**Background**

We make tin toys and sell them through gift shops and to collectors. The range lacks a large animated piece. We want a battery-driven tin toy of a secretary who sits at her desk and types. Buyers will watch it run on a shelf or table, and they will also handle it.

**Goals**

- Her hands type in turn, each at 2.5 to 5 strokes a second.
- Every 4 to 6 s she turns her head by at least 25° and back. In the same time the typewriter's roller shifts at least 8 mm and returns, and at least 20 mm of letter feeds out and goes back.
- The keys light up while she types.
- The desk has a fold-out leaf that stays where it is put.

**Constraints**

- Volume: 50,000 a year.
- Supply: 3 V from two R20 cells (34.2 mm across, 61.5 mm long), 1.8 W running. The owner changes the cells without tools; a repairer must be able to change the lamp.
- Packed with the leaf folded: 145 mm wide, 210 mm deep, 210 mm high.
- Mass: 900 g at most, with cells.
- Handling: people will hold, turn and push whatever moves. It must take 10 N on any moving part, and 20 N upward on the head when someone picks it up by that. Holding a moving part for a minute must do no damage.
- Use: dry rooms, 5 to 35 °C.
- Factory cost: 14 euros without cells.

We have our own press shop, toolroom, printing and paint lines, moulding machines, wire benders, screw machines and assembly benches. Regular suppliers cover castings, sintered parts, springs, plating, rubber, textiles, wood, packaging, glass and electrical goods.

## Design

**Two speeds from 1.8 W**

The hands need about three strokes a second; head, roller and letter need one cycle in about five seconds. A torch bulb of 0.2 A takes 0.6 W, which leaves 1.2 W, or 0.4 A, for driving. A small 3 V motor of 260 size uses that by itself. A second one would bring the toy to 3.0 W, and would cost more. So one motor drives everything.

At about 6,000 rpm under load, a crown stage of 8:40 and a spur stage of 8:48 give 30:1. The fast shaft turns at 200 rpm, or 3.3 strokes a second for each hand. Two stages of 12:48 bring the total to 480:1, so the slow shaft turns once in 4.8 s. All gears are module 0.5.

**Cells in the chair, works in the desk**

The works fill the middle of the desk. Their cranks leave at most 30.6 mm to the desk's side wall, and a cell is 34.2 mm across. The chair has room for both cells side by side under a seat 51 mm high. The leads run to the desk inside the hollow base. A door in the bottom, a turning catch and a pull ribbon let the owner change the cells without tools.

**A shell that folds together**

The body is 0.3 mm low-carbon steel sheet, tinned or painted. The shells come to roughly 390 g by estimate; 0.5 mm sheet would add 260 g and take the toy past 900 g. Sheet also suits 50,000 a year: base, hood, chair arms, skirt and blouse are drawn, while desk wall and typewriter body are strips wrapped round. Drawn pieces need rounded edges and no undercuts, so blouse and sleeves are split into halves.

Screws would need threads and a driver at every joint. The cost aim decides for tabs, cut with the blank or left standing by the trim, and folded behind slots. The bottom's rim is rolled over the tray, which gives a smooth edge to stand on.

The leaf hangs on a bowed spring-wire pin. It weighs about 8.5 g with its centre 19 mm out, which makes 1.6 N mm; the pin is meant to bind with about 5 N mm. Folded, the leaf lies almost flush with the base.

**Hands that can be grabbed**

A crank linked to each arm would type precisely, but lifting a hand would then force the gears. Instead each arm hangs loose on a shoulder pin, and a 1.5 mm wire comes up through the keyboard and hooks under the fingers. The arm can be lifted to 85° without touching the drive.

Two opposed round cams, 15 mm across with 3.8 mm of throw, swing the wires through 18° and raise the hooks about 11 mm. Round cams keep the motion gentle: half of 18° is 0.16 rad, and 0.16 × 20.9² = 70 rad/s². Gravity can return a wire several times faster, so it should stay on its cam. The wires are C45, hardened after bending.

An arm of about 9 g puts at most 0.05 N on its hook. That is about 0.08 N at the cam, and × 3.8 mm = 0.3 mN m. The motor's estimated 1 mN m gives over 20 mN m at the fast shaft, so friction is the main load.

**Three slow motions on one shaft**

Head: an eccentric with 3.2 mm of throw moves a slider, which turns a 10 mm arm on the neck rod. That gives ±17.7°, or about 32° in all once the play in yoke and notch is taken off.

Roller: a snail cam rises 5.9 mm under a bell crank. The arms of 51.7 and 26 mm turn this into 11.7 mm, less 0.5 mm of play in the fork. The crank is only 0.5 mm thick and hardened, so that it gives when someone pushes the roller against the cam; that costs a little more travel. The fork carries a ring on the roller, so the knobs can be turned freely.

Letter: a straight lift would need height inside the typewriter. The letter is curved instead, on a carrier that swings 43° in arc slots. At a radius of 30.5 mm this feeds out 23 mm. Two cranks and links, one at each end, keep it square.

**What happens when something is held**

The last wheel is clamped against a collar by a spring of 0.8 mm wire: 6.5 N/mm × 2.8 mm = 18 N. With friction of 0.2 at mean radii of 3 and 2.5 mm it slips at about 20 mN m, some four times the estimated working torque. Slipping costs the motor 20/480 = 0.04 mN m before gear losses, so the hands type on.

The hands are ahead of the clutch. A hand pressed down can stall the motor, and a resettable fuse in the motor's branch guards the winding. It holds 0.5 A and trips at 1 A. A second one, of 0.9 A, links the cells against a short.

**Gearbox and small parts**

Two 0.8 mm steel plates carry 2 mm shafts in headed brass eyelets. All bearing holes of a plate are pierced at one station, so that they stay in line. Pinions are hobbed brass, wheels are blanked brass, and the crown wheel is die-cast zinc. Arm cams, snail cam and paper crank are moulded in acetal and sit on flats of their shafts, which time them without adjustment. A spacer takes the crown wheel's thrust and sets its mesh.

The head is soft vinyl, cast in a turning mould, which leaves it hollow without a core that its narrow neck would trap. Its neck snaps over an acetal plug on the rod. A brass spacer under the seat takes a lift by the head.

**Light and leads**

An E10 bulb of 2.5 V lies under clear red polystyrene keys. Two bronze blades on a cam make it flash with the typing. Motor, bulb, holder, fuses, grommets, clips and hair are bought. The leads are soldered, and run in grommets where they pass through base and gearbox plate. A slide switch in the chair's right arm breaks the plus lead.

**Building it and opening it again**

The battery box goes on the tray first. The gearbox is built lying on one side plate, closed with the other, and tabbed down. Switch, chair arms and figure follow, then knee panel, wires and links. The desk is lowered over the works, and the typewriter over hooks and fork, which stand in sight. Letter, arms and head come next; the bottom is rolled on last.

To change the bulb, a repairer pulls out the letter, straightens the six tongues at the typewriter's feet and lifts it off. Tin tongues stand only a few such bends, and the rolled bottom isn't meant to be opened. Both stay open: I still have to ask you how many lamp changes the toy must stand, and whether anything behind the bottom must be repairable. If a few changes aren't enough, screws must replace the tongues at the six feet; a bottom that opens would need tabs instead of the rolled rim.

**Check against the brief**

- Strokes and cycle: 3.3 a second and 4.8 s at the estimated motor speed; to be tested on fresh and tired cells.
- Head: met, about 32° against 25°.
- Roller: about 11 mm before the crank's flexing, some 10 mm by estimate; to be tested.
- Letter: met, about 23 mm against 20 mm.
- Lit keys: brightness to be tested.
- Leaf: its hold is to be tested.
- Power: (0.4 + 0.2) A × 3 V = 1.8 W by estimate; the motor's current is to be tested.
- Cells and lamp: met; the lamp only by bending tongues, and for a number of changes that is still to be agreed.
- Packed size: met, 129 mm wide, 184 mm deep over the ponytail, and about 184 mm high; the limits of 145, 210 and 210 mm leave 16, 26 and 26 mm for the packing.
- Mass: met by estimate, 576 g plus two cells of 90 g, or 756 g of the 900 g allowed.
- 10 N on moving parts, 20 N on the head, and a minute's hold: to be tested. The held-down hand is the weak case, because only the fuse protects it. That can pass nearly 1 A without tripping, so the winding's temperature after a minute at this current has to be worked out before release.
- Dry rooms, 5 to 35 °C: to be tested, above all the motor's start in the cold.
- Volume: every made piece has a process that suits 50,000 a year.
- Cost: not costed, so the 14 euros aren't shown; a parts and labour costing is due before release. One motor, folded tabs and self-timing cams serve it; the large number of small pieces works against it.

design.py (build123d, millimetres) builds the pieces and their assembly, and ends with product, the parts list, where each made piece names the folder of its shop programs. Its other words: bodies: what moves as one, the first standing still; joins: how the copies of a body hold; joints: a tree, each at 0 in the pose drawn; after: joints that move first; holds_by: the pair that keeps a setting, or hand, or load; lifted: off the floor for this move; flexible: thin and springy; loops: pins that close a linkage; couples: gears, screws, belts and cables; followers: pushed along until they touch; springs: their two ends; cables: drawn only; order: each copy with the way it comes from, and how far; show: about six seconds of the product at work; comes_out: pulls right out; along: threaded on before the wire is fixed; bends: pressed aside as the other moves; yearly: how many are made in a year; spec: the ratings, loads, sizes and flows of such a product; drives: what moves each axis; tools: tool points with their payload. Part 1 of 4:

FILE: design.py
"""A battery toy of tinplate. One motor works her hands, her head, the platen, the letter and the lamp.

x runs to her left, y from the desk to the chair; heights count from the table.
A piece with tabs is drawn closed (folded=True) or open, as it leaves the press.
"""
import math
from functools import cache
from itertools import accumulate

from build123d import *


# ---------------------------------------------------------------- stock and joints
T = 0.3
PLATE = 0.8  # gearbox steel
LEAF = 0.2  # spring strip
FIBRE = 1.0  # vulcanised fibre
TAB_W, TAB_REACH, TAB_R = 3.0, 2.4, 0.1
TAB_POINT, LEAD_IN = 0.7, 0.25  # chamfers of tabs that go in many at a time, and of the hubs' bores
SLOT_L, SLOT_W = 3.4, 0.6
PIN_D, PIN_L, KNUCKLE_W, CURL = 1.5, 62, 6, 290  # hinges of leaf and battery door
RIVET_D, RIVET_HEAD, RIVET_H, RIVET_HOLE = 3.0, 5.0, 0.4, 3.1

# ---------------------------------------------------------------- base
BASE_W, BASE_L, BASE_R = 128.6, 180.6, 3.6
BEAD_R, BEAD_TURN, BEAD_LIP, FLANGE_IN = 0.7, 205, 1.1, 0.8  # the bright rolled seam
DECK = 6.0
TRAY_W, TRAY_L, TRAY_R, TRAY_EDGE, TRAY_DRAFT = 123.6, 175.6, 3.5, 1.2, 5
FIELD_Z, FIELD_W, FIELD_L = 2.0, 118, 172  # the bottom stands off the table

# ---------------------------------------------------------------- battery bay, all
CELL_D, CELL_L = 34.2, 61.5  # IEC R20, size D
BAY_Y, BAY_W, BAY_L, BAY_TOP, BOX_W = 47.5, 66, 70.4, 37.2, 78
DOOR_PLAY = 0.05
DOOR_TOP = FIELD_Z + DOOR_PLAY + T
CELL_Z = DOOR_TOP + CELL_D / 2
CELL_Y = [BAY_Y + s * (CELL_D / 2 + 0.2) for s in (-1, 1)]
BOARD_X, TONGUE_W, TONGUE_Y = 34, 8, 20
CONTACT_Z, CONTACT_W, CONTACT_ROOT, CONTACT_PRESS = 32, 9, 2.9, 0.2
CONTACT_FREE = 7  # degrees of preload: 1.4 N on the shortest R20 (59.5), 4.8 N on the longest
FUSE_W, FUSE_H, FUSE_T, FUSE_PITCH, FUSE_LEAD, FUSE_FOOT = 7.4, 12.2, 3, 5.1, 0.5, 3.5  # radial PTC
RIBBON_W, RIBBON_T, RIBBON_Y, RIBBON_LAP = 10, 0.2, 15, 18  # it pulls the cells out; where it leaves the box, and its glued lap
DOOR_X, DOOR_Z, DOOR_KNUCKLE = -BAY_W / 2 - 2, FIELD_Z - PIN_D / 2, 26
CATCH_X, CATCH_L, CATCH_T = BAY_W / 2 + 4, 8, 0.5

# ---------------------------------------------------------------- desk
DESK_W, DESK_L, DESK_Y, DESK_R, DESK_H = 118.6, 85, -41, 4, 75
DESK_FRONT, DESK_BACK = DESK_Y - DESK_L / 2, DESK_Y + DESK_L / 2
LEDGE = 3.5
PANEL_Z, PANEL_H, PANEL_R, PANEL_UP = 43.5, 51, 2, 0.5
FRONT_PANELS = [(-40.5, 25), (0, 43), (40.5, 25)]
SIDE_PANELS = [(-18.5, 31), (18.5, 31)]
PLINTH_Z, PLINTH_H, PLINTH_IN, FOOT = 10.2, 5, 0.7, 13  # the sunk plinth has square ends
KNEE_W, KNEE_H, KNEE_Y, APRON_Z = 73, 60, -9.5, 68
TOP_W, TOP_L, TOP_R, TOP_EDGE, DESK_TOP = 117, 83.4, 3, 1.1, 78.5
LOCK_W = 5
WELL_W, WELL_Y = 70, (-70.5, -8.8)  # opening under the typewriter
HINGE_X, HINGE_Z = DESK_W / 2 + PIN_D / 2, 73.6
WALL_KNUCKLE, LEAF_KNUCKLE, LUG_W = 26.5, 18.2, 10
PIN_BOW = 8  # degrees: the leaf's pin is bent so far, and binds in its lugs with 5 N mm against 1.6 of the leaf's weight
LEAF_W, LEAF_L, LEAF_H, LEAF_RIM, LEAF_TILT, LEAF_GRIP = 36, 80, 3.1, 1.2, 14.5, 0.02

# ---------------------------------------------------------------- typewriter
MID = -2  # typewriter and works stand a little to her right
TYPE_W, TYPE_BACK, TYPE_FRONT, TYPE_R = 77.6, -73.5, -6.5, 2.4
SEAM = [(TYPE_BACK, 123), (-70.5, 123), (-51, 118.3), (-42.3, 100.5), (-9.5, 88.5), (TYPE_FRONT, 88.5)]
HOOD_IN, HOOD_EDGE = 0.45, 1.6
HOOD = [(TYPE_BACK + HOOD_IN, 127.6, 2), (-64, 126.4, 2), (-62, 123.2, 1), (-49, 122.8, 2), (-40.5, 103.6, 1.5), (TYPE_FRONT - HOOD_IN, 91.6, 2)]
KEY_SLOPE, KEY_Y, KEY_Z = 20, -26.3, 96.1  # middle of the keyboard's face
KEY_W, KEY_L, KEY_SHEET = 66.4, 31, 1.0
KEY_D, KEY_UP, KEY_PITCH, KEY_ROWS = 7, 1.6, 11.6, [(-11.3, 6), (-3.4, 5), (4.5, 6)]
HOOK_X, HOOK_L, HOOK_SLOPE = 25.5, 9.5, 25  # the lifting wires stand evenly about her, not about the typewriter
WIRE_WAY, WIRE_PLAY = 8.9, 1.5  # the hooks' notches in the keyboard: where they begin, and their room at each side
BAR_L, BAR_W, BAR_AT = 20, 4, 11.8  # space bar
BASKET, BASKET_IN = [(19.5, 1.6), (10, 28)], 0.6  # sunk panel of the hood's sloping front: half width, and how far up the slope
FOOT_W, FOOT_L, FOOT_EYE, FOOT_SLOT = 10, 4.8, 2.5, 0.8
PLATEN_Y, PLATEN_Z, PLATEN_D, PLATEN_TRAVEL = -65.5, 110, 8, 12
PLATEN_L = TYPE_W + PLATEN_TRAVEL + 0.6
RING_D, RING_W, RING_EDGE, RING_GRIP, KEYWAY = 14.4, 4, 0.5, 0.1, 1.4  # the bell crank drives the platen by a ring, however the knobs are turned
KNOB_D, KNOB_H, KNOB_DISH, DISH_D = 15.5, 4.2, 1.2, 9.6
PAPER_W, PAPER_T, PAPER_R, PAPER_AXIS, PAPER_ARC = 40, 0.2, 30.5, (-80, 106.5), (-8, 84)
PAPER_SLOT = (-54.2, 43, 3.6)
CLIP_X, CLIP_W, CLIP_T, CLIP_GAP, CLIP_BARB = 11, 4.6, 0.9, 1.2, 0.4  # the carrier's two spring fingers drop into holes in the letter
CLIP_AT, CLIP_HOLE = 5, (3, 8.6)  # degrees about the letter's axis

# ---------------------------------------------------------------- chair
CHAIR_W, SEAT_W, CHAIR_FRONT, CHAIR_BACK, CHAIR_HEEL = 100, 70.6, 9.3, 87, 84.3
ARM_FRONT_Z, ARM_BACK_Z, CHAIR_R, CHAIR_EDGE = 56.3, 54, 4, 3.4
SEAT_Z, ROLL_Y, ROLL_TOP = 51, 75, 72
HEEL_Z, SEAM_GAPS = 14.5, (18.5, 39.5)  # crease across the chair's back; notches in the seams of its rear panel
ARCH, ARCH_IN = [(22, DECK), (25.5, 15.3), (73, 15.3), (75, DECK)], 0.7
SWITCH_Y, SWITCH_Z, SWITCH_L, SWITCH_H, SWITCH_OUT = 61.5, 24.5, 35, 13, 5.3
THROW, HANDLE_D, HANDLE_L, SLIDE_T, POLE_PITCH = 8, 6, 8, 1.2, 17
SKID_X, SKID_Y, SKID_PLAY = 4.6, 4.5, 0.15  # four skids take a push on the knob to the board and the chair's wall
PEG_Y, WIPER_PRESS, WIPER_FREE = 3.2, 0.15, 1.5  # with its degrees of preload, each foot bears with 1 N on the board and 2.2 N on a rivet

# ---------------------------------------------------------------- figure; y counts from her neck axis
FIGURE_Y, WAIST = 41, 77.5
# height, half width, reach to the front, reach to the back, depth of the pleats
SKIRT = [(WAIST, 18.4, 15.2, 14.1, 0), (77.2, 19.3, 17.2, 14.9, 0.05), (76.2, 20.5, 20.6, 15.9, 0.22), (74.2, 22.3, 25.8, 17.4, 0.34), (71, 24.8, 32, 19.6, 0.44),
         (67, 27.3, 37.8, 22, 0.54), (62, 29.8, 42.6, 24.4, 0.62), (57, 31.5, 45.6, 26.2, 0.68), (53, 32.3, 47.2, 27.1, 0.7), (49, 32.6, 48.2, 27.4, 0.7),
         (43, 32.7, 48.9, 27.5, 0.7), (37, 32.8, 49.2, 27.6, 0.7), (32, 32.8, 49.2, 27.6, 0.7)]
PLEATS, KNEE_HEM, SEAT_EDGE = 36, 37, CHAIR_FRONT - FIGURE_Y - 0.6
SKIRT_TABS, WAIST_TABS = (50, 90, 170), 25  # angles from the middle, to each side
# height, half width, reach to the front, reach to the back
TORSO = [(71, 17.6, 14.2, 13.3), (79, 17.6, 14.2, 13.3), (81.5, 17.6, 14.2, 13.3), (85, 18.3, 15, 14), (92, 19.3, 16.7, 14.8), (101, 20.2, 18.2, 15.3), (108, 20.5, 17.6, 15.4),
         (114, 20.6, 15.6, 15.1), (118.5, 20.6, 13.4, 14.6), (121.5, 19.9, 12.1, 14.2), (124, 17.6, 11.1, 13.7), (126, 14.5, 10.5, 13), (128.5, 12.1, 10.2, 12.1), (131, 11, 10.1, 11), (135, 10.5, 10.1, 10.4)]
# lower edge of the collar: angle from the middle, height
COLLAR = {-1: [(0, 125.5), (10, 120.5), (28, 118.6), (55, 121), (90, 125.4)], 1: [(0, 128.5), (12, 124.8), (90, 125.4)]}
COLLAR_Z, COLLAR_TILT, COLLAR_UP, BELT_H = 129.6, 8, 0.9, 3.8
LAP = 0.4  # one half shell laps the other
SHOULDER_Y, SHOULDER_Z, SHOULDER_D = 3, 114.5, 2.0
BUSH_L, BUSH_D, BUSH_FLANGE = 7, 3.6, 5  # an arm can cock 0.9 degrees on its bush and pin, 1 mm at the hook
ARM_X, ARM_OUT, ARM_IN = 25.3, 6.8, 4.4
# the sleeve about its shoulder pin, forearm level: a point of the seam, and the point of the ridge that it rises to
SLEEVE = [((-1.5, 7.6), (-1, -1)), ((3.6, 5.4), (-0.6, -1.6)), ((6.4, 0), (-1, -3.5)), ((7.6, -7), (-1.6, -8)), ((7.4, -15), (-2, -14.5)), ((6.6, -23), (-2.4, -21)),
          ((3.8, -30.4), (-3.2, -24.6)), ((-2.5, -33.3), (-5, -25.8)), ((-10, -33.4), (-10.5, -26)), ((-19, -32.8), (-19, -26)), ((-27, -31.9), (-26, -26)), ((-30.6, -30.5), (-28, -26)),
          ((-31.6, -26), (-29, -26)), ((-30.6, -21.5), (-28, -26)), ((-27, -20.1), (-26, -26)), ((-21, -19.3), (-19, -26)), ((-15.2, -18.6), (-11, -25.6)), ((-12, -16.8), (-4, -23.5)),
          ((-11.2, -12.5), (-2, -14.5)), ((-10.8, -6.5), (-1.6, -8)), ((-9.4, 0), (-1.2, -3.5)), ((-6.4, 5.2), (-1.2, -1.6))]
CUFF_Y, CUFF_Z, CUFF_L, CUFF_D = -33.4, -26, 4.6, 12.6
WRIST_W, WRIST_H, HAND_ROLL = 7.6, 5.6, 24
WRIST_NECK, WRIST_FLANGE, WRIST_FLANGE_T, WRIST_FLANGE_X = 0.75, 10, 2.5, 1  # it fills the cuff behind its wall
# along the hand, drift toward the thumb, half width, half thickness
PALM = [(0.8, 0, 4.2, 3.2), (3.5, 0.3, 5, 3.4), (7, 1.1, 6.6, 3.4), (10.5, 2, 7.8, 3.1), (14, 2.8, 8.2, 2.6), (17, 3.3, 7.7, 1.9), (18.6, 3.6, 6.4, 0.9)]
# root (along, across), tip (along, across), radius
FINGERS = [((14, 8.3), (28, 10.4), 1.7), ((14, 4.6), (30, 6.4), 2.1), ((14, 0.9), (28, 2.2), 1.7), ((13, -2.7), (23.5, -2.6), 1.6), ((6.5, 4.4), (17, 13.6), 2.1)]
HAND_RISE = [(-3, 0), (1, 0), (6, 1), (12, 2.7), (18, 3.9), (24, 4.3), (31, 4.3)]
ARM_ANGLE = {1: 12.25, -1: 7.55}  # forearms above level, left and right

HEAD_TURN, NECK_Z, NECK_R, HEAD_WALL = 20, 124, 8.8, 1.5
NECK_HOLE, BEAD_D, PLUG_H = 10.4, 13.6, 9.4  # the lip of the soft neck is drawn over the plug's bead
# height, half width, reach to the front, reach to the back
HEAD = [(NECK_Z, *[NECK_R] * 3), (130, *[NECK_R] * 3), (132.5, 9.1, 9.1, 9.2), (134, 10.4, 11.4, 10.4), (136, 13, 13.6, 12.2), (139, 15.7, 14.6, 14.8), (143, 17.7, 15, 18), (148, 18.7, 14.5, 21.2),
        (154, 19, 13.2, 23.8), (160, 19.5, 12.9, 25), (167, 19.1, 12.2, 24), (172, 17.2, 10.2, 21.6), (176, 13.7, 6.8, 18), (178.6, 9.4, 2.6, 14), (180, 4.8, -1.4, 10)]
# swellings of the face: angle from the front, height, spread in angle, spread in height, rise
FACE = [(0, 150.2, 8, 1.9, 3.2), (0, 153.5, 6.5, 3, 1.0), (7, 149.4, 5, 1.2, 0.8),  # nose
        (4.5, 145.6, 6, 1.0, 1.1), (0, 142.9, 7, 1.0, 1.7), (0, 144.3, 9, 0.6, -0.7), (0, 137, 15, 2.2, 1.0),  # lips and chin
        (36, 145, 17, 4.5, 1.3), (27, 155, 16, 4, -1.8), (27, 154.4, 10, 2.7, 2.3), (27, 161, 16, 1.5, 0.4),  # cheeks, eyes and brows
        (97, 150.5, 7, 4.6, 3.2), (90, 155, 8, 1.6, 1.7), (89, 145.5, 7, 1.7, 1.9), (88, 150, 5, 2.4, -1.2)]  # ears
SKULL = (0, 6, 160)
# hairline: angle from the front, height
HAIRLINE = [(0, 173), (30, 173), (52, 171), (68, 166), (78, 159.5), (95, 157.8), (110, 154.5), (128, 147.5), (155, 143), (180, 142)]
HAIR_T, TIE, TIE_D = 3.4, (0, 32, 160), 7
# ponytail: behind the neck, height, how far it has turned down, half width, half depth
PONYTAIL = [(TIE[1], TIE[2], 0, 3, 3), (34.2, 159.3, 30, 3.3, 3.1), (36, 156.8, 60, 5, 3.8), (36.6, 152, 85, 7.6, 5.2), (36.4, 145, 90, 10.5, 7.6), (36, 136, 90, 13.6, 10.2),
            (35.6, 126, 90, 16.6, 12.4), (35.6, 115, 90, 19.4, 14.2), (35.8, 104, 90, 21.4, 15.4), (36, 92.5, 90, 22.4, 15.8)]
# rolled fringe: across, behind the neck, height, radius
FRINGE = [(-14, -11, 174.5, 1.8), (-12, -12.6, 174.5, 4.2), (-7, -14.6, 174.6, 5.6), (0, -15.6, 174, 6), (7, -14.6, 174.6, 5.6), (12, -12.6, 174.5, 4.2), (14, -11, 174.5, 1.8)]

# ---------------------------------------------------------------- works, all; x counts from MID
MODULE, SHIFT, BACKLASH, TOPPING = 0.5, 0.3, 0.06, 0.05  # the teeth are greased; the small pinion's are topped
SMALL_TEETH, LARGE_TEETH, WHEEL_TEETH, CROWN_TEETH = 8, 12, 48, 40  # 30:1 to the fast shaft, 480:1 to the slow one
PINION_L, WHEEL_T, SHAFT_D, BORE, BEARING_D = 5, 0.8, 2.0, 1.98, 2.1
FLAT, GRIP = 0.5, 0.06  # a flat this far from the axis times each cam and crank, and its shoulder stops it; interference of the moulded hubs
FRAME_IN, FRAME_FRONT, FRAME_BACK, SHELF_FRONT = 21, -65, -13, -36.3
FRAME_OUT, END_PLAY, EYELET_D, EYELET_H = FRAME_IN + PLATE, 0.2, 4.2, 0.3


def polar(centre, radius, angle):
    return (centre[0] + radius * math.cos(math.radians(angle)), centre[1] + radius * math.sin(math.radians(angle)))


SLOW = (-48.5, 43)
IDLER = polar(SLOW, MODULE * (LARGE_TEETH + WHEEL_TEETH) / 2, IDLER_WAY := 88)
FAST = polar(IDLER, MODULE * (LARGE_TEETH + WHEEL_TEETH) / 2, FAST_WAY := 20)
CROWN = polar(FAST, MODULE * (SMALL_TEETH + WHEEL_TEETH) / 2, CROWN_WAY := -60)
CROWN_R = MODULE * CROWN_TEETH / 2
HUB_X = FRAME_OUT + EYELET_H + END_PLAY  # hubs outside the plates locate the shafts
INNER_X = FRAME_IN - EYELET_H - END_PLAY
SLOW_WHEEL_X, FAST_WHEEL_X, SMALL_PINION_X = -18.2, INNER_X - PINION_L - WHEEL_T, 13
MOTOR_X, SHELF_Z, MOTOR_D, MOTOR_L, MOTOR_SCREWS, MOTOR_BOSS = 4, 35, 23.8, 26.9, 16, 6.2  # RE-260 can, two M2 holes
# The crown wheel's thrust goes through a spacer to the eyelet, and so sets its mesh: tips 1.75 from the motor's axis, contact ratio 1.2.
CROWN_X, SPACER_D, SPACER_BORE, CROWN_SPACER = MOTOR_X - MODULE * (SMALL_TEETH / 2 + SHIFT) - 0.1, 4, 2.2, 16
CROWN_HUB = CROWN_X + FRAME_IN - EYELET_H - CROWN_SPACER
CAM_D, CAM_THROW, CAM_W, CAM_ANGLE = 15, 3.8, 3, 122
WIRE_D, WIRE_X, WIRE_BEND, WIRE_RUN = 1.5, 23.5, 1.6, 31.5
PIVOT, RISER = (-51, 82), [(-13.4, 83), (-13.1, 94.2)]
EAR_X, EAR_Z, EAR_W = 7, 68, 5.2


def wire_slope(centre, radius):
    """Of a lifting wire that lies on a circle."""
    reach = Vector(centre) - Vector(PIVOT)
    return math.degrees(math.atan2(reach.Y, reach.X) + math.asin((radius + WIRE_D / 2) / reach.length))


WIRE_REST = wire_slope(FAST, CAM_D / 2 - CAM_THROW)
WIRE_LIFT = wire_slope(FAST, CAM_D / 2 + CAM_THROW) - WIRE_REST
LIFT = {side: wire_slope(polar(FAST, side * CAM_THROW, CAM_ANGLE), CAM_D / 2) - WIRE_REST for side in (1, -1)}
SNAIL_R, SNAIL_RISE, SNAIL_TURN, SNAIL_W, HUB_D, HUB_L = 5, 5.9, 290, 3, 5.5, 3.7
SNAIL_X = -28
# Slip clutch: a spring of 18 N holds the last wheel against a collar, and lets it go at four times the working torque. A sleeve sets the spring's length.
COLLAR_D, COLLAR_W, CLUTCH_D, CLUTCH_WIRE, CLUTCH_SET, CLUTCH_NM, CLUTCH_SLEEVE = 8, 2, 5.8, 0.8, 2.8, 0.02, 3.8
# The bell crank is thin and spring-tempered: a platen pushed home against the cam twists its arm, and it springs back.
# The cam bears on its finger far out of its plane, so it turns on a long bush, and the clip only keeps that on the stud
BELL_X, BELL_Z, BELL_T, FINGER_H, PRONG_W, FORK_PLAY = -2, 53, 0.5, 4, 1.6, 0.5
STUD_FLANGE, STUD_SEAT, STUD_TIP, PIVOT_PLAY = 5.2, 0.6, 1.8, 0.1
STUD_CLIP = STUD_SEAT + EYELET_H + BELL_T + BUSH_L + PIVOT_PLAY
BELL_Y = FRAME_FRONT - STUD_SEAT - EYELET_H - (BELL_T + PIVOT_PLAY) / 2
BELL_ARM = PLATEN_Z - PLATEN_D / 2 - FORK_PLAY - PRONG_W / 2 - BELL_Z
BELL_LEAN = math.degrees(math.asin(PLATEN_TRAVEL / 2 / BELL_ARM))
SPRING_X, SPRING_Y, SPRING_Z, SPRING_D, SPRING_WIRE = -16, -69, 22, 4, 0.4
SPRING_EAR = (SPRING_X - BELL_X, -FINGER_H / 2 - 2.5 * BELL_T)
ECCENTRIC, ECCENTRIC_D, ECCENTRIC_W, NECK_ARM, SLIDER_H, SLIDER_WAY = 3.2, 11.6, 3, 10, 6, 47.5
SLIDER_X, NECK_ARM_Z, ROD_D, ROD_TOP, NECK_SPACER = -NECK_ARM - MID, 44.4, 2.0, 132, 4
GUIDE_R, GUIDE_PINS, GUIDE_ARC, CARRIER_H = 29, (-3, 14), (-51, 17), 18
CARRIER_ANGLE = sum(GUIDE_PINS) / 2
CLUTCH_L = SLIDER_X - ECCENTRIC_W / 2 - SLOW_WHEEL_X - WHEEL_T
CRANK_R, CRANK_T, CRANK_PIN_L = 9, 2, 2.4
# A link at each end lifts the paper carrier square: the inner faces of the two.
LINK_X = {1: HUB_X + HUB_L + CRANK_T + END_PLAY, -1: SNAIL_X - SNAIL_W / 2 - CRANK_T - END_PLAY}
CARRIER_PIN = polar(PAPER_AXIS, GUIDE_R, GUIDE_PINS[0])
CRANK_ANGLE = math.degrees(math.atan2(CARRIER_PIN[1] - SLOW[1], CARRIER_PIN[0] - SLOW[0]))
CRANK_PIN = polar(SLOW, CRANK_R, CRANK_ANGLE)
LINK_L = math.dist(CRANK_PIN, CARRIER_PIN)
FLASHER_X, FLASHER_R, FLASHER_THROW, FLASHER_W, BLADE_PITCH, BLADE_Y, BLADE_PRESS = -12, 3.5, 1, 11, 8, -18.2, 0.8
FLASHER_ANGLE = 70  # the cam has just met the blades
BLADE_Z = FAST[1] + FLASHER_R + FLASHER_THROW - BLADE_PRESS
BLADE_X, FLANGE_RIVETS = [FLASHER_X + s * BLADE_PITCH / 2 for s in (-1, 1)], (0, 7)
LAMP, HOLDER_D, CAP_D = (-31, 85), 11.6, 9.5  # E10
LEAD_D, LEAD_HOLE, LAMP_LEADS, CHAIR_LEADS, DESK_LEADS = 1.0, 5, (-43, 85), (-44, 26), (-14, -14.5)
GROMMET_D, GROMMET_BORE, GROMMET_LIP = 7.5, 3, 1.2
WASHER_D, WASHER_T = 6, 0.4  # push-on rings, over their prongs
SLEEVE_WASHER = ARM_X - ARM_IN + T + BUSH_L + PIVOT_PLAY
# each shaft's ends
SLOW_SHAFT = (LINK_X[-1] + END_PLAY, LINK_X[1] - END_PLAY)
FAST_SHAFT = (-HUB_X - CAM_W, HUB_X + CAM_W)
SHORT_SHAFT = (-HUB_X - 0.5, HUB_X + 0.5)

X, Y, Z = Vector(1, 0, 0), Vector(0, 1, 0), Vector(0, 0, 1)
LOW = (Align.CENTER, Align.CENTER, Align.MIN)
HIGH = (Align.CENTER, Align.CENTER, Align.MAX)

# Tabs: where each leaves its piece, the way it points, and the way it is folded.
DESK_TABS = [((s * (DESK_W - T) / 2, DESK_Y + e * 34, DECK), -Z, -s * X) for s in (-1, 1) for e in (-1, 1)] + \
            [((s * 49, DESK_Y + e * (DESK_L - T) / 2, DECK), -Z, -e * Y) for s in (-1, 1) for e in (-1, 1)]
KNEE_TABS = [((s * 28, KNEE_Y + T / 2, DECK), -Z, Y) for s in (-1, 1)]
TOP_LOCKS = [((s * x, DESK_Y + e * (TOP_L - T) / 2, DESK_H), -Z, -e * Y) for s in (-1, 1) for e, x in ((-1, 36), (1, 46))]
TOP_STAYS = [((s * (TOP_W - T) / 2, DESK_Y + y, DESK_H), -Z, -s * X) for s, y in ((-1, -25), (-1, 25), (1, -7), (1, 7))]  # they stay straight
FEET = [((s * 11.5, TYPE_BACK), -Y) for s in (-1, 1)] + [((s * TYPE_W / 2, -24), s * X) for s in (-1, 1)] + [((s * 17, TYPE_FRONT), Y) for s in (-1, 1)]
TONGUES = [(Vector(MID + x, y, DESK_TOP - T / 2) + out * FOOT_EYE, -out, Z) for (x, y), out in FEET]
TOP_TONGUES, KNEE_TONGUES = TONGUES[:4], TONGUES[4:]
BOX_TABS = [((s * (BOX_W / 2 - 2), BAY_Y + e * (BAY_L - T) / 2, DECK), -Z, -e * Y) for s in (-1, 1) for e in (-1, 1)]
SEAT_TABS = [((s * 26, y, DECK), -Z, e * Y) for s in (-1, 1) for y, e in ((CHAIR_FRONT + T / 2, -1), (CHAIR_HEEL - T / 2, 1))]
ARM_TABS = [(((CHAIR_W - T) / 2 - sunk, y, DECK), -Z, -X) for y, sunk in ((17, 0), (40, ARCH_IN), (66, ARCH_IN), (78.5, 0))] + \
           [((43, CHAIR_FRONT + T / 2, DECK), -Z, Y), ((43, CHAIR_HEEL - T / 2, DECK), -Z, -Y)]
ROLL_TABS = [((s * 19, y, ARM_BACK_Z), -Z, e * Y) for s in (-1, 1) for y, e in ((ROLL_Y + HOOD_IN + T / 2, 1), (CHAIR_BACK - HOOD_IN - T / 2, -1))]
SWITCH_TABS = [((s * 8, e * (SWITCH_H - T) / 2, 0), -Z, -e * Y) for s in (-1, 1) for e in (-1, 1)]
SKIRT_TAB, TORSO_TAB, SLEEVE_TAB = {"through": T + 0.5, "width": 2}, {"through": 1.4, "width": 2, "reach": 1.5}, {"through": 0.8, "width": 2, "reach": 1.5}
FRAME_TABS = [((PLATE / 2, y, DECK), -Z, X) for y in (-56, -22)]
WALL_TABS = [((s * FRAME_IN, FRAME_FRONT + PLATE / 2, z), s * X, Y) for s in (-1, 1) for z in (28, 62.5)]
BRACKET_TABS = [site for s in (-1, 1) for site in (((s * FRAME_IN, -31, SHELF_Z + PLATE / 2), s * X, -Z), ((s * FRAME_IN, FRAME_BACK - PLATE / 2, 52), s * X, -Y))]
SWITCH_PLACE = Plane((-CHAIR_W / 2, SWITCH_Y, SWITCH_Z), x_dir=-Y, z_dir=-X)  # its x points to ON
KEY_PLACE = Plane((0, KEY_Y, KEY_Z), x_dir=X).rotated((-KEY_SLOPE, 0, 0))
KEY_TABS = [((s * (KEY_W / 2 + T + T / 2), y, -T - KEY_SHEET), -Z, -s * X) for s in (-1, 1) for y in (-8, 6)]


# ---------------------------------------------------------------- sheet-metal and lofting features
def block(x0, x1, y0, y1, z0, z1):
    return Solid.make_box(x1 - x0, y1 - y0, z1 - z0, Plane((x0, y0, z0)))


def across(x):
    """A plane square to x, for sketches in (y, z)."""
    return Plane.YZ.offset(x)


def bent(points, radius, t=T):
    """Section of a strip whose middle line runs through points; radius is inside each bend."""
    points = [Vector(*p) for p in points]
    ways = [(b - a).normalized() for a, b in zip(points, points[1:])]
    left = [Vector(-w.Y, w.X) for w in ways]
    radii = radius if isinstance(radius, list) else [radius] * len(points)
    edges = [Edge.make_line(p + n * t / 2, p - n * t / 2) for p, n in ((points[0], left[0]), (points[-1], left[-1]))]
    for side in (t / 2, -t / 2):
        last = points[0] + left[0] * side
        for k in range(1, len(points) - 1):
            back = (radii[k - 1] + t / 2) * math.tan(math.radians(ways[k - 1].get_angle(ways[k])) / 2)
            start, end = points[k] - ways[k - 1] * back + left[k - 1] * side, points[k] + ways[k] * back + left[k] * side
            if (start - last).length > 1e-6:
                edges.append(Edge.make_line(last, start))
            edges.append(Edge.make_tangent_arc(start, ways[k - 1], end))
            last = end
        edges.append(Edge.make_line(last, points[-1] + left[-1] * side))
    return Face(Wire(edges))


def sector(inner, outer, start, end, centre=(0, 0)):
    """Part of a ring, between two angles."""
    arcs = [Edge.make_three_point_arc(*(polar(centre, r, a) for a in (start, (start + end) / 2, end))) for r in (inner, outer)]
    return Face(Wire(arcs + [Edge.make_line(polar(centre, inner, a), polar(centre, outer, a)) for a in (start, end)]))


def rounded(points):
    """A face through corners (u, v, radius)."""
    face = Face(Wire.make_polygon([p[:2] for p in points]))
    for u, v, *radius in points:
        if radius and radius[0] > 0:
            face = face.fillet_2d(radius[0], [min(face.vertices(), key=lambda c: math.hypot(c.X - u, c.Y - v))])
    return face if face.normal_at().Z > 0 else -face


def side_prism(points, half):
    """An outline in (y, z), so far to each side."""
    return Solid.extrude(across(-half) * rounded(points), X * 2 * half)


def inset(points, by):
    """Corners (u, v, radius) of a clockwise outline, moved inward."""
    moved = []
    for before, point, after in zip(points[-1:] + points[:-1], points, points[1:] + points[:1]):
        a, b = (Vector(*point[:2]) - Vector(*before[:2])).normalized(), (Vector(*after[:2]) - Vector(*point[:2])).normalized()
        shift = Vector(a.Y + b.Y, -a.X - b.X) * (by / (1 + a.dot(b)))
        radius = point[2] + (by if a.cross(b).Z > 0 else -by) if len(point) > 2 else 0
        moved.append((point[0] + shift.X, point[1] + shift.Y, radius))
    return moved


def swept(section, site, width):
    """A section drawn in (way, fold) at a site, given its width."""
    at, way, fold = site
    plane = Plane(at, x_dir=way, z_dir=way.cross(fold))
    return Solid.extrude(plane.offset(-width / 2) * section, plane.z_dir * width)


def flange(site, run, reach, width, t=T, radius=T):
    """An edge flange: run along the sheet to its middle plane, then reach square to it."""
    return swept(bent([(0, 0), (run, 0), (run, reach)], radius, t), site, width)


def tab(site, folded, through=T, t=T, width=TAB_W, reach=TAB_REACH, point=0.0):
    """A tab that passes through a sheet and is folded flat behind it; point takes the corners off its tip."""
    at, way, fold = site
    run = through + t / 2
    length = run + reach - (2 - math.pi / 2) * (TAB_R + t / 2)
    strip = flange(site, run, reach, width, t, TAB_R) if folded else swept(bent([(0, 0), (length, 0)], 0, t), site, width)
    if not point:
        return strip
    tip, along = (Vector(at) + way * run + fold * reach, fold) if folded else (Vector(at) + way * length, way)
    corners = [rounded([(-2 * point, s * (width / 2 + point)), (point, s * (width / 2 + point)), (point, s * (width / 2 - 2 * point))]) for s in (-1, 1)]
    return strip.cut(*(swept(corner, (tip, along, way.cross(fold)), 1.2 * t) for corner in corners))


def tab_room(site, through=T, width=TAB_W, reach=TAB_REACH):
    """What the trim leaves standing of a drawn wall, for a tab."""
    end = through + reach + T / 2 - (2 - math.pi / 2) * (TAB_R + T / 2)
    return swept(rounded([(-1, -1.2), (end, -1.2), (end, 1.2), (-1, 1.2)]), site, width)


def curved_tabs(outer, inner, sites, folded, **sizes):
    """Tabs on the curved wall between two forms; open, they follow the wall."""
    return [tab(site, True, **sizes) if folded else (outer & tab_room(site, **sizes)) - inner for site in sites]


def slot(site, length=SLOT_L, width=SLOT_W, depth=1.5, outward=0.0):
    """The slot for a tab; outward opens it through a bend."""
    return swept(rounded([(-depth, -width / 2 - outward), (depth, -width / 2 - outward), (depth, width / 2), (-depth, width / 2)]), site, length)


def knuckle(site, folded=True, bore=PIN_D, width=KNUCKLE_W, root=T):
    """A tongue curled round a hinge pin."""
    radius = bore / 2 + T / 2
    if not folded:
        return swept(bent([(-root, 0), (math.radians(CURL) * radius, 0)], 0), site, width)
    return swept(sector(bore / 2, bore / 2 + T, -90, CURL - 90, (0, radius)), site, width).fuse(swept(bent([(-root, 0), (0, 0)], 0), site, width))


def pad(plane, length, width, radius, height):
    """An emboss with walls at 45 degrees, by the sizes of its flat top."""
    with BuildPart() as raised:
        with BuildSketch(plane.offset(height)):
            RectangleRounded(length, width, radius)
        extrude(amount=-height, taper=-45)
    return raised.part


def pillow(plane, length, width, radius, height, edge, draft=0.0):
    """A rounded block with a rounded top edge: the shape of a drawing punch."""
    with BuildPart() as form:
        with BuildSketch(plane):
            RectangleRounded(length, width, radius)
        extrude(amount=height, taper=draft)
        fillet(form.faces().sort_by(Axis(plane.origin, plane.z_dir))[-1].edges(), edge)
    return form.part


def turned(points):
    """A body of revolution about z from corners (radius, z, rounding)."""
    return Solid.revolve(Plane.XZ * rounded(points), 360, Axis.Z)


def wire_piece(points, diameter, radius):
    """Round wire bent through points."""
    with BuildPart() as piece:
        with BuildLine() as path:
            FilletPolyline(*points, radius=radius)
        with BuildSketch(Plane(points[0], z_dir=Vector(points[1]) - Vector(points[0]))):
            Circle(diameter / 2)
        sweep(path=path.wire())
    return piece.part


def blend(rows, at):
    """The row at a value of the first column, on smooth curves that don't overshoot."""
    k = max(0, min(len(rows) - 2, sum(row[0] <= at for row in rows) - 1))
    step = rows[k + 1][0] - rows[k][0]
    t = (at - rows[k][0]) / step

    def slope(j, column):
        p, q = ((rows[n + 1][column] - rows[n][column]) / (rows[n + 1][0] - rows[n][0]) for n in (max(j - 1, 0), min(j, len(rows) - 2)))
        return 2 * p * q / (p + q) if p * q > 0 else 0

    return [(1 + 2 * t) * (1 - t) ** 2 * rows[k][c] + t * (1 - t) ** 2 * step * slope(k, c) + t * t * (3 - 2 * t) * rows[k + 1][c] + t * t * (t - 1) * step * slope(k + 1, c)
            for c in range(1, len(rows[0]))]


def oval(angle, half, depth, full):
    """Distance from the middle to a full oval, at an angle from its depth axis."""
    a = math.radians(angle)
    return (abs(math.sin(a) / half) ** full + abs(math.cos(a) / depth) ** full) ** (-1 / full)


def around(angle, radius, z, y=0.0):
    """A point at an angle from the figure's front."""
    return Vector(radius * math.sin(math.radians(angle)), y - radius * math.cos(math.radians(angle)), z)


def ring(points, panels=1):
    """A smooth closed curve through points, in so many panels."""
    if panels == 1:
        return Wire([Edge.make_spline(points, periodic=True, parameters=list(range(len(points) + 1)))])
    count, step = len(points), len(points) // panels
    way = lambda k: (points[(k + 1) % count] - points[k - 1]) / 2
    return Wire([Edge.make_spline([points[n % count] for n in range(k, k + step + 1)], [way(k), way((k + step) % count)], parameters=list(range(step + 1)), scale=False) for k in range(0, count, step)])


def lofted(rings, panels=1):
    return Solid.make_loft([ring(points, panels) for points in rings])


def sunk(rings, by):
    """Rings moved inward along the normal of the surface through them."""
    moved = []
    for k, points in enumerate(rings):
        before, after = rings[max(k - 1, 0)], rings[min(k + 1, len(rings) - 1)]
        along = [(p - b).normalized() + (a - p).normalized() if 0 < k < len(rings) - 1 else a - b for p, b, a in zip(points, before, after)]
        moved.append([p - along[j].cross(points[(j + 1) % len(points)] - points[j - 1]).normalized() * by for j, p in enumerate(points)])
    return moved


def teeth(count, shift, topping=0.0):
    """An involute spur outline with a tooth on +x."""
    pitch, alpha = MODULE * count / 2, math.radians(20)
    base, tip, root = pitch * math.cos(alpha), pitch + MODULE * (1 + shift) - topping, pitch - MODULE * (1.25 - shift)
    involute = lambda a: math.tan(a) - a
    half = lambda r: math.degrees((MODULE * (math.pi / 2 + 2 * shift * math.tan(alpha)) - BACKLASH) / (2 * pitch) + involute(alpha) - involute(math.acos(min(base / r, 1))))
    low = max(base, root)
    radii, edges = [low, (2 * low + tip) / 3, tip], []
    for k in range(count):
        at = lambda r, side, n=k: polar((0, 0), r, 360 * n / count + side * half(r))
        edges += [Edge.make_three_point_arc(*(at(r, side) for r in radii)) for side in (-1, 1)]
        edges += [Edge.make_line(at(root, side), at(low, side)) for side in (-1, 1) if low > root]
        edges += [Edge.make_line(at(tip, -1), at(tip, 1)), Edge.make_line(at(root, 1), at(root, -1, k + 1))]
    return Face(Wire(edges))


# ---------------------------------------------------------------- base
# A drawn piece is the skin between two forms: form(0) is its die's side, form(T) its punch's.
@cache
def tray_form(i):
    with BuildPart() as form:
        add(pillow(Plane.XY.offset(2 * T - i), TRAY_W - 2 * i, TRAY_L - 2 * i, TRAY_R - i, DECK - 2 * T, TRAY_EDGE - i, TRAY_DRAFT))
        with Locations((0, 0, 2 * T - i)):
            Box(BASE_W + 10 + i, BASE_L + 10 + i, 3, align=HIGH)
        fillet(form.faces().filter_by(Plane.XY).sort_by(Axis.Z)[1].inner_wires()[0].edges(), 0.3 + i)
    return form.part


def make_base_tray():
    with BuildPart() as tray:
        add(tray_form(0))
        add(tray_form(T), mode=Mode.SUBTRACT)
        with BuildSketch():
            RectangleRounded(BASE_W - 2 * FLANGE_IN, BASE_L - 2 * FLANGE_IN, BASE_R - FLANGE_IN)
        extrude(amount=DECK + 1, mode=Mode.INTERSECT)
        with BuildSketch(Plane.XY.offset(DECK)):  # battery well and the slots for its end boards
            with Locations((0, BAY_Y)):
                Rectangle(BAY_W - 1, BAY_L + 0.2)
                with GridLocations(2 * BOARD_X + FIBRE, 2 * TONGUE_Y, 2, 2):
                    Rectangle(FIBRE + 0.2, TONGUE_W + 0.2)
            with Locations(CHAIR_LEADS, DESK_LEADS):  # the leads run to the desk inside the base
                Circle(LEAD_HOLE / 2)
        extrude(amount=-1, mode=Mode.SUBTRACT)
        chair_slots = [slot(site) for site in ARM_TABS]
        add([slot(site) for site in DESK_TABS + KNEE_TABS + BOX_TABS + SEAT_TABS] + chair_slots + [s.mirror(Plane.YZ) for s in chair_slots], mode=Mode.SUBTRACT)
        add([Pos(MID + x) * slot(site, width=PLATE + 0.2) for x in (-FRAME_OUT, FRAME_IN) for site in FRAME_TABS], mode=Mode.SUBTRACT)
    return tray.part


@cache
def bottom_form(i):
    with BuildPart() as form:
        add(pillow(Plane.XY.offset(8 + i).reverse(), BASE_W - 2 * i, BASE_L - 2 * i, BASE_R - i, 8, BEAD_R - i))
        add(pillow(Plane.XY.offset(i - 1), FIELD_W + 3 + i, FIELD_L + 3 + i, 6 + i, FIELD_Z + 1, 1 + i, 30), mode=Mode.SUBTRACT)
    return form.part


def make_bottom_plate(folded=True):
    """Its rim is rolled over the tray's flange."""
    middle = BEAD_R - T / 2
    with BuildPart() as plate:
        add(bottom_form(0))
        add(bottom_form(T), mode=Mode.SUBTRACT)
        rim = BEAD_R if folded else BEAD_R + math.radians(BEAD_TURN - 90) * middle + BEAD_LIP
        add(block(-BASE_W, BASE_W, -BASE_L, BASE_L, rim, 10) - block(-TRAY_W / 2, TRAY_W / 2, -TRAY_L / 2, TRAY_L / 2, 0, 5), mode=Mode.SUBTRACT)
        if folded:
            turn = BEAD_TURN - 90
            lip = polar((0, 0), middle, turn)
            with BuildSketch(Plane((BASE_W / 2 - BEAD_R, 0, BEAD_R), x_dir=X, z_dir=-Y)):
                add(sector(BEAD_R - T, BEAD_R, 0, turn))
                add(bent([lip, polar(lip, BEAD_LIP, BEAD_TURN)], 0))
            sweep(path=rounded([(s * BASE_W / 2, e * BASE_L / 2, BASE_R) for s, e in ((1, -1), (1, 1), (-1, 1), (-1, -1))]).outer_wire())
        with BuildSketch(Plane.XY.offset(1)):  # battery opening and the catch's rivet hole
            with Locations((DOOR_X - 1.5, BAY_Y)):
                Rectangle(BAY_W / 2 - DOOR_X + 1.5, BAY_L + 0.8, align=(Align.MIN, Align.CENTER))
            with Locations((CATCH_X, BAY_Y)):
                Circle(BEARING_D / 2)
        extrude(amount=3, mode=Mode.SUBTRACT)
        add([knuckle(((DOOR_X, BAY_Y + s * DOOR_KNUCKLE, FIELD_Z + T / 2), X, -Z), folded, root=2) for s in (-1, 1)])
    return plate.part


# ---------------------------------------------------------------- desk
def desk_panels():
    """Each emboss of the desk wall: the wall's face there, length, height, corner radius, and rise."""
    front = lambda x, z: Plane((x, DESK_FRONT, z), x_dir=X, z_dir=-Y)
    side = lambda s, y, z: Plane((s * DESK_W / 2, DESK_Y + y, z), x_dir=s * Y, z_dir=s * X)
    doors = [(front(x, PANEL_Z), length) for x, length in FRONT_PANELS] + [(side(s, y, PANEL_Z), length) for s in (-1, 1) for y, length in SIDE_PANELS]
    plinths = [(front(0, PLINTH_Z), DESK_W - 2 * FOOT)] + [(side(s, 0, PLINTH_Z), DESK_L - 2 * FOOT + 4) for s in (-1, 1)]
    return [(p, length, PANEL_H, PANEL_R, PANEL_UP) for p, length in doors] + [(p, length, PLINTH_H, 0.5, -PLINTH_IN) for p, length in plinths]


def make_desk_wall(folded=True):
    """One strip, wrapped round from one side of the kneehole to the other."""
    x, front, back, knee, top = (DESK_W - T) / 2, DESK_FRONT + T / 2, DESK_BACK - T / 2, (KNEE_W + T) / 2, DESK_H - 2 * T
    with BuildPart() as wall:
        with BuildSketch(Plane.XY.offset(DECK)):
            add(bent([(knee, KNEE_Y), (knee, back), (x, back), (x, front), (-x, front), (-x, back), (-knee, back), (-knee, KNEE_Y)], [T] + [DESK_R - T] * 4 + [T]))
        extrude(amount=top - DECK, dir=Z)
        ledges = [((-x, DESK_Y, top), X, 74), ((x, DESK_Y, top), -X, 24)] + [ledge for s in (-1, 1) for ledge in (((s * 29.5, front, top), Y, 49), ((s * 47.5, back, top), -Y, 13))]
        add([flange((at, Z, inward), 1.5 * T, LEDGE, length) for at, inward, length in ledges])
        add([slot(site, length=width + 1, depth=1.2, outward=1.2) for sites, width in ((TOP_LOCKS, LOCK_W), (TOP_STAYS, TAB_W)) for site in sites], mode=Mode.SUBTRACT)
        for s in (-1, 1):  # windows for the leaf's lugs, and the wall's own knuckles
            ends = sorted(DESK_Y + s * y for y in (LEAF_KNUCKLE - LUG_W / 2 - 0.3, WALL_KNUCKLE + KNUCKLE_W / 2 + 0.6))
            add(block(x - 1, x + 1, *ends, HINGE_Z - 1.6, DESK_H), mode=Mode.SUBTRACT)
            add(knuckle(((x, DESK_Y + s * WALL_KNUCKLE, HINGE_Z), Z, X), root=2))
        with Locations((x, DESK_Y, 49)):  # the small hole under the leaf
            Box(2, 1.8, 2.2, mode=Mode.SUBTRACT)
        add(block(x - DESK_R - 1, x + 1, back - DESK_R - 1, back + 1, 71, 73.2), mode=Mode.SUBTRACT)  # window in the corner
        for plane, length, height, radius, rise in desk_panels():
            face = plane if rise > 0 else plane.offset(-T).reverse()
            add(pad(face, length, height, radius, abs(rise)))
            add(pad(face.offset(-T), length, height, radius, abs(rise)), mode=Mode.SUBTRACT)
        add([tab(site, folded, point=TAB_POINT) for site in DESK_TABS])
    return wall.part


def make_knee_panel(folded=True):
    """The apron and the back of the kneehole. Two tongues rise through the desk top and the typewriter's front feet, and tie both to the base."""
    with BuildPart() as panel:
        with BuildSketch(across(0)):
            add(bent([(KNEE_Y + T / 2, DECK), (KNEE_Y + T / 2, KNEE_H), (DESK_BACK - 0.6, APRON_Z), (DESK_BACK - 0.6, DESK_H - T / 2), (TYPE_FRONT + FOOT_EYE + 2 * T, DESK_H - T / 2)], T))
        extrude(amount=KNEE_W / 2 - 0.1, both=True)
        add(block(-NECK_ARM - 3, -NECK_ARM + 3, KNEE_Y - 1, KNEE_Y + 1, 0, SLIDER_WAY), mode=Mode.SUBTRACT)  # way for the head slider
        add([tab(site, folded) for site in KNEE_TABS])
        add([tongue(site, folded, DESK_TOP - DESK_H) for site in KNEE_TONGUES])
    return panel.part


@cache
def top_form(i):
    return pillow(Plane((0, DESK_Y, DESK_H - 5 - i)), TOP_W - 2 * i, TOP_L - 2 * i, TOP_R - i, DESK_TOP - DESK_H + 5, TOP_EDGE - i)


def tongue_window(site):
    return swept(rounded([(0, -1), (3.6, -1), (3.6, 4), (0, 4)]), site, TAB_W + 1.2)

def tongue(site, folded, below=0.0):
    root = [(-3 * T, -below), (T + 0.02, -below)]
    return swept(bent(root + ([(T + 0.02, 2 * T), (-2, 2 * T)] if folded else [(T + 0.02, 2.8)]), T / 2), site, TAB_W)


def make_desk_top(folded=True):
    """Four tongues come up through the typewriter's feet and are folded back over them. The locks are folded under the wall's ledge; the stays keep its short sides in line."""
    with BuildPart() as top:
        add(top_form(0))
        add(top_form(T), mode=Mode.SUBTRACT)
        split(bisect_by=Plane.XY.offset(DESK_H))
        with BuildSketch(Plane.XY.offset(DESK_TOP)):
            with Locations((MID, sum(WELL_Y) / 2)):
                RectangleRounded(WELL_W, WELL_Y[1] - WELL_Y[0], 2)
            with Locations([(at.X, at.Y - T) for at, *_ in KNEE_TONGUES]):
                RectangleRounded(TAB_W + 1.2, 1.6, 0.4)
        extrude(amount=-1, mode=Mode.SUBTRACT)
        add([tongue_window(site) for site in TOP_TONGUES], mode=Mode.SUBTRACT)
        add([tongue(site, folded) for site in TOP_TONGUES])
        add([tab(site, folded, width=LOCK_W) for site in TOP_LOCKS] + [tab(site, False) for site in TOP_STAYS])
    return top.part


@cache
def leaf_form(i):
    return pillow(Plane((PIN_D / 2 + LEAF_W / 2, 0, -6 - i)), LEAF_W - 2 * i, LEAF_L - 2 * i, 2.5 - i, 6 + LEAF_RIM + LEAF_H, 1 - i)


def leaf_lugs(folded):
    return [knuckle((((PIN_D + T) / 2 - LEAF_GRIP * folded, s * LEAF_KNUCKLE, 0), -Z, -X), folded, PIN_D - 2 * LEAF_GRIP, LUG_W, root=1.5) for s in (-1, 1)]


def make_desk_leaf(folded=True):
    """About its hinge pin; two lugs are curled tight on it, and its bow keeps the leaf where it is put."""
    with BuildPart() as leaf:
        add(leaf_form(0))
        add(leaf_form(T), mode=Mode.SUBTRACT)
        split(bisect_by=Plane.XY.offset(LEAF_RIM))
        add(leaf_lugs(folded))
    return leaf.part


def make_hinge_pin():
    with BuildPart() as pin:
        Cylinder(PIN_D / 2, PIN_L)
        chamfer(pin.edges().filter_by(GeomType.CIRCLE), 0.2)
    return pin.part


def make_leaf_pin():
    """Bowed spring wire, as the hinge holds it straight."""
    return make_hinge_pin()


# ---------------------------------------------------------------- typewriter
def on_seam(k, share, x):
    """A point on a stretch of the seam between body and hood, and the way up from it."""
    a, b = (Vector(x, *SEAM[n]) for n in (k, k + 1))
    return a + (b - a) * share, X.cross(b - a).normalized()


def hood_tabs():
    inner = HOOD_IN + T / 2
    sides = [(*on_seam(k, share, s * (TYPE_W / 2 - inner)), -s * X) for s in (-1, 1) for k, share in ((1, 0.55), (3, 0.3), (3, 0.78))]
    return [(at, -up, fold) for at, up, fold in sides] + [((s * 22, TYPE_BACK + inner, SEAM[0][1]), -Z, Y) for s in (-1, 1)]


def make_typewriter_body():
    """One strip, wrapped round; it meets itself at the front."""
    x, back, front = (TYPE_W - T) / 2, TYPE_BACK + T / 2, TYPE_FRONT - T / 2
    rim = inset([(TYPE_BACK - 2, DESK_TOP), (TYPE_BACK - 2, SEAM[0][1]), *SEAM[1:-1], (TYPE_FRONT + 2, SEAM[-1][1]), (TYPE_FRONT + 2, DESK_TOP)], 2 * T)
    with BuildPart() as body:
        with BuildSketch(Plane.XY.offset(DESK_TOP)):
            add(bent([(0.1, front), (x, front), (x, back), (-x, back), (-x, front), (-0.1, front)], TYPE_R - T))
        extrude(amount=50, dir=Z)
        with BuildSketch(across(0)):
            add(rounded(rim))
        extrude(amount=TYPE_W, both=True, mode=Mode.INTERSECT)
        ledges = [(*on_seam(k, 0.53, s * x), -s * X, length) for s in (-1, 1) for k, length in ((1, 15), (3, 30))] + [(Vector(0, back, SEAM[0][1]), Z, Y, 68)]
        add([flange((at - up * 2 * T, up, inward), 1.5 * T, 3, length) for at, up, inward, length in ledges])
        add([slot(site, length=5, depth=1.2, outward=1.2) for site in hood_tabs()], mode=Mode.SUBTRACT)
        for (u, v), out in FEET:
            at = Vector(u, v, DESK_TOP + 2 * T) - out * T / 2
            add(flange((at, -Z, out), 1.5 * T, FOOT_L + T / 2, FOOT_W))
            fillet([e for e in body.edges().filter_by(Axis.Z) if abs((e.center() - at).dot(out) - FOOT_L - T / 2) < 0.01 and (e.center() - at).length < FOOT_W], 1.5)
            add(slot((Vector(u, v, DESK_TOP) + out * (FOOT_EYE - FOOT_SLOT / 2), -Z, out), TAB_W + 0.6, FOOT_SLOT), mode=Mode.SUBTRACT)
        with BuildSketch(across(0)):
            with Locations((PLATEN_Y, PLATEN_Z)):
                Circle(PLATEN_D / 2 + 0.15)
        extrude(amount=TYPE_W, both=True, mode=Mode.SUBTRACT)
    return body.part


@cache
def hood_form(i):
    floor = lambda along: tuple(KEY_PLACE.from_local_coords((0, along, -T - KEY_SHEET)))[1:]
    low, high = floor(-KEY_L / 2 - 0.9), floor(KEY_L / 2 + 0.9)
    well = [(*low, 0.6), (-51.2, 125), (high[0] + 1.5, 125), (*high, 0.6)]
    with BuildPart() as form:
        with BuildSketch(across(0)):
            add(rounded(inset([(HOOD[0][0], 82), *HOOD, (HOOD[-1][0], 82)], i)))
        extrude(amount=TYPE_W / 2 - HOOD_IN - i, both=True)
        sides = [e for face in form.faces().filter_by(Plane.YZ) for e in face.edges() if e.center().Z > 83]
        fillet(sides, HOOD_EDGE - i)
        with Locations((0, sum(SEAM[n][0] for n in (0, -1)) / 2, 82 + i)):
            Box(TYPE_W - 2 * HOOD_IN - 2 * i - 2 * HOOD_EDGE, 30, 1, align=HIGH)
        with BuildPart(mode=Mode.SUBTRACT) as hollow:  # keyboard well, running up the sloping front
            with BuildSketch(across(0)):
                add(rounded(inset(well, -i)))
            extrude(amount=KEY_W / 2 + 1.3 + i, both=True)
            fillet([e for face in hollow.faces().filter_by(Plane.YZ) for e in face.edges() if e.center().Z < 124], 0.4 + i)
        foot, slope = Vector(0, *low), Vector(0, *well[1]) - Vector(0, *low)
        with BuildSketch(Plane(foot, x_dir=-X, z_dir=slope.cross(X)).offset(-BASKET_IN - i)):  # panel over the type bars
            add(rounded(inset([(-half, up) for half, up in BASKET] + BASKET[::-1], -i / 4)))
        extrude(amount=BASKET_IN + 0.2, taper=-60, mode=Mode.SUBTRACT)
        ridge = Vector(0, HOOD[1][0] - HOOD[0][0], HOOD[1][1] - HOOD[0][1])
        crest = Plane(Vector(0, *HOOD[0][:2]) + ridge * 0.54, x_dir=X, z_dir=X.cross(ridge))
        add(pad(crest.offset(-i - 0.2), 60, 2.4, 1.1, 0.7))  # paper scale
        add(Pos(33.9, 0) * pad(crest.offset(-i - 0.2), 2.2, 2.8, 0.8, 0.9))  # carriage lever
    return form.part


def under_hood():
    """What lies below the hood's rim, but for the keyboard's well."""
    knee = [tuple(on_seam(k, share, 0)[0])[1:] for k, share in ((1, 0.94), (3, -0.03))]
    rim = [(TYPE_BACK - 2, SEAM[0][1]), SEAM[1], *knee, SEAM[4], (TYPE_FRONT + 2, SEAM[-1][1]), (TYPE_FRONT + 2, 70), (TYPE_BACK - 2, 70)]
    return side_prism(rim, TYPE_W) - block(-TYPE_W / 2 + 2, TYPE_W / 2 - 2, -50, TYPE_FRONT - 2, 84, 120)


def hood_openings():
    """The lamp's window and the keyboard's slots, and the slot for the letter."""
    with BuildSketch(Plane.XY.offset(84)) as window:
        with Locations((0, KEY_Y + 0.7)):
            RectangleRounded(KEY_W - 5, KEY_L - 3.6, 2)
    with BuildSketch(Plane.XY.offset(121)) as letter:
        with Locations((0, PAPER_SLOT[0])):
            RectangleRounded(*PAPER_SLOT[1:], 1)
    return [Solid.extrude(window.sketch.face(), Z * 20), Solid.extrude(letter.sketch.face(), Z * 5),
            *(slot((KEY_PLACE.from_local_coords(at), -Z, fold), length=4.4, depth=1.6) for at, _, fold in KEY_TABS)]


def make_typewriter_hood(folded=True):
    with BuildPart() as hood:
        add(hood_form(0))
        add(hood_form(T), mode=Mode.SUBTRACT)
        add(under_hood(), mode=Mode.SUBTRACT)
        add(hood_openings(), mode=Mode.SUBTRACT)
        add([tab(site, folded) for site in hood_tabs()])
    return hood.part


def key_places():
    return [((k - (count - 1) / 2) * KEY_PITCH, along) for along, count in KEY_ROWS for k in range(count)]


def wire_slots():
    """A notch under each hook; its end stops the wire before the hook can pass her fingertips."""
    with BuildSketch() as slots:
        with Locations([(s * (HOOK_X - HOOK_L / 2) - MID, WIRE_WAY) for s in (-1, 1)]):
            RectangleRounded(HOOK_L + WIRE_D + 2 * WIRE_PLAY, KEY_L / 2, 1, align=(Align.CENTER, Align.MIN))
    return slots.sketch


def make_keyboard(folded=True):
    with BuildPart() as board:
        with BuildSketch():
            RectangleRounded(KEY_W, KEY_L + 0.6, 1)
            with Locations(key_places()):
                Circle(KEY_D / 2 + 0.1, mode=Mode.SUBTRACT)
            with Locations((0, BAR_AT)):
                SlotOverall(BAR_L + 0.2, BAR_W + 0.2, mode=Mode.SUBTRACT)
            add(wire_slots(), mode=Mode.SUBTRACT)
        extrude(amount=-T)
        for at, way, fold in KEY_TABS:
            add(flange(((-fold.X * KEY_W / 2, at[1], -T / 2), -fold, way), 1.5 * T, KEY_SHEET + T / 2, TAB_W))
            add(tab((at, way, fold), folded, reach=2))
    return board.part


def make_keys():
    """Seventeen domed keys and the space bar on one sheet of clear red plastic."""
    with BuildPart() as keys:
        with BuildSketch():
            RectangleRounded(KEY_W - 0.2, KEY_L, 1)
            add(wire_slots(), mode=Mode.SUBTRACT)
        extrude(amount=-KEY_SHEET)
        add(pillow(Plane((0, BAR_AT, 0)), BAR_L, BAR_W, BAR_W / 2 - 0.1, KEY_UP - T, 0.8, 3))
        add(pillow(Plane((0, BAR_AT, -KEY_SHEET)), BAR_L - 2 * KEY_SHEET, BAR_W - 2 * KEY_SHEET, 0.9, KEY_UP - T, 0.3, 3), mode=Mode.SUBTRACT)
        with Locations(key_places()):
            add(turned([(0, 0), (KEY_D / 2, 0), (KEY_D / 2 - 0.15, T + KEY_UP - 0.4, 1.1), (1.2, T + KEY_UP, 3), (0, T + KEY_UP)]))
            add(turned([(0, -KEY_SHEET), (KEY_D / 2 - 0.95, -KEY_SHEET), (KEY_D / 2 - 1.1, KEY_UP - 0.9, 0.4), (0, KEY_UP - 0.8)]), mode=Mode.SUBTRACT)
    return keys.part


KNOB_SEAT, PLATEN_TABS = KNOB_H - KNOB_DISH - T, (60, 180, 300)
# each end of the tube: where it is, the way its tabs point, what they pass, their reach, and their length when open
PLATEN_ENDS = [(0.5 - KNOB_SEAT, -Z, 0.2, 1.9, 2.15), (PLATEN_L + KNOB_SEAT, Z, T, 2.3, 2.6)]
RING_AT = TYPE_W / 2 + 0.3 - BELL_X + PLATEN_TRAVEL / 2 - RING_W / 2


def platen_tab(angle, z, way):
    return (*polar((0, 0), (PLATEN_D - T) / 2, angle), z), way, -Vector(*polar((0, 0), 1, angle))


def make_platen(folded=True):
    """A curled tube along z, its seam on +x. From her right end the seam is widened to a keyway, whose end stops the ring."""
    radius, (start, *_), (end, *_) = PLATEN_D / 2, *PLATEN_ENDS
    with BuildPart() as platen:
        with BuildSketch(Plane.XY.offset(start)):
            add(sector(radius - T, radius, 1, 359))
        extrude(amount=end - start, dir=Z)
        with Locations((radius, 0, RING_AT)):
            Box(2, KEYWAY, PLATEN_L, align=LOW, mode=Mode.SUBTRACT)
        for z, way, through, reach, length in PLATEN_ENDS:
            add([tab(platen_tab(a, z, way), True, through, width=2.2, reach=reach) if folded else Solid.extrude(Pos(0, 0, min(z, z + way.Z * length)) * sector(radius - T, radius, a - 16, a + 16), Z * length)
                 for a in PLATEN_TABS])
    return platen.part


def make_platen_ring():
    """The open tube springs into it; its key runs up to the end of the keyway."""
    bore, rim = (PLATEN_D - RING_GRIP) / 2, RING_D / 2
    with BuildPart() as ring:
        add(turned([(bore, RING_EDGE), (bore + RING_EDGE, 0), (rim - RING_EDGE, 0), (rim, RING_EDGE), (rim, RING_W - RING_EDGE), (rim - RING_EDGE, RING_W), (bore, RING_W)]))
        add(block(bore - 0.7, bore + 1, 0.1 - KEYWAY / 2, KEYWAY / 2 - 0.1, 0, RING_W))
    return ring.part


@cache
def knob_form(i):
    outline = [(0, -2), (0, KNOB_H - KNOB_DISH), (DISH_D / 2, KNOB_H - KNOB_DISH, 0.5), (DISH_D / 2 + 0.9, KNOB_H, 1), (KNOB_D / 2, KNOB_H, 1.4), (KNOB_D / 2, -2)]
    return turned([(r if outline[k][0] else 0, z if outline[k][1] > 0 else -2 - i, rounding) for k, (r, z, rounding) in enumerate(inset(outline, i))])


def knob_cup():
    with BuildPart() as cup:
        add(knob_form(0))
        add(knob_form(T), mode=Mode.SUBTRACT)
        split(bisect_by=Plane.XY)
    return cup.part


def make_right_knob():
    with BuildPart() as knob:
        add(knob_cup())
        add([slot(platen_tab(a, KNOB_SEAT + T, Z), length=2.6, width=0.8) for a in PLATEN_TABS], mode=Mode.SUBTRACT)
    return knob.part


def make_left_knob():
    with BuildPart() as knob:
        add(knob_cup())
        Cylinder(RIVET_HOLE / 2, 2 * KNOB_H, mode=Mode.SUBTRACT)
    return knob.part
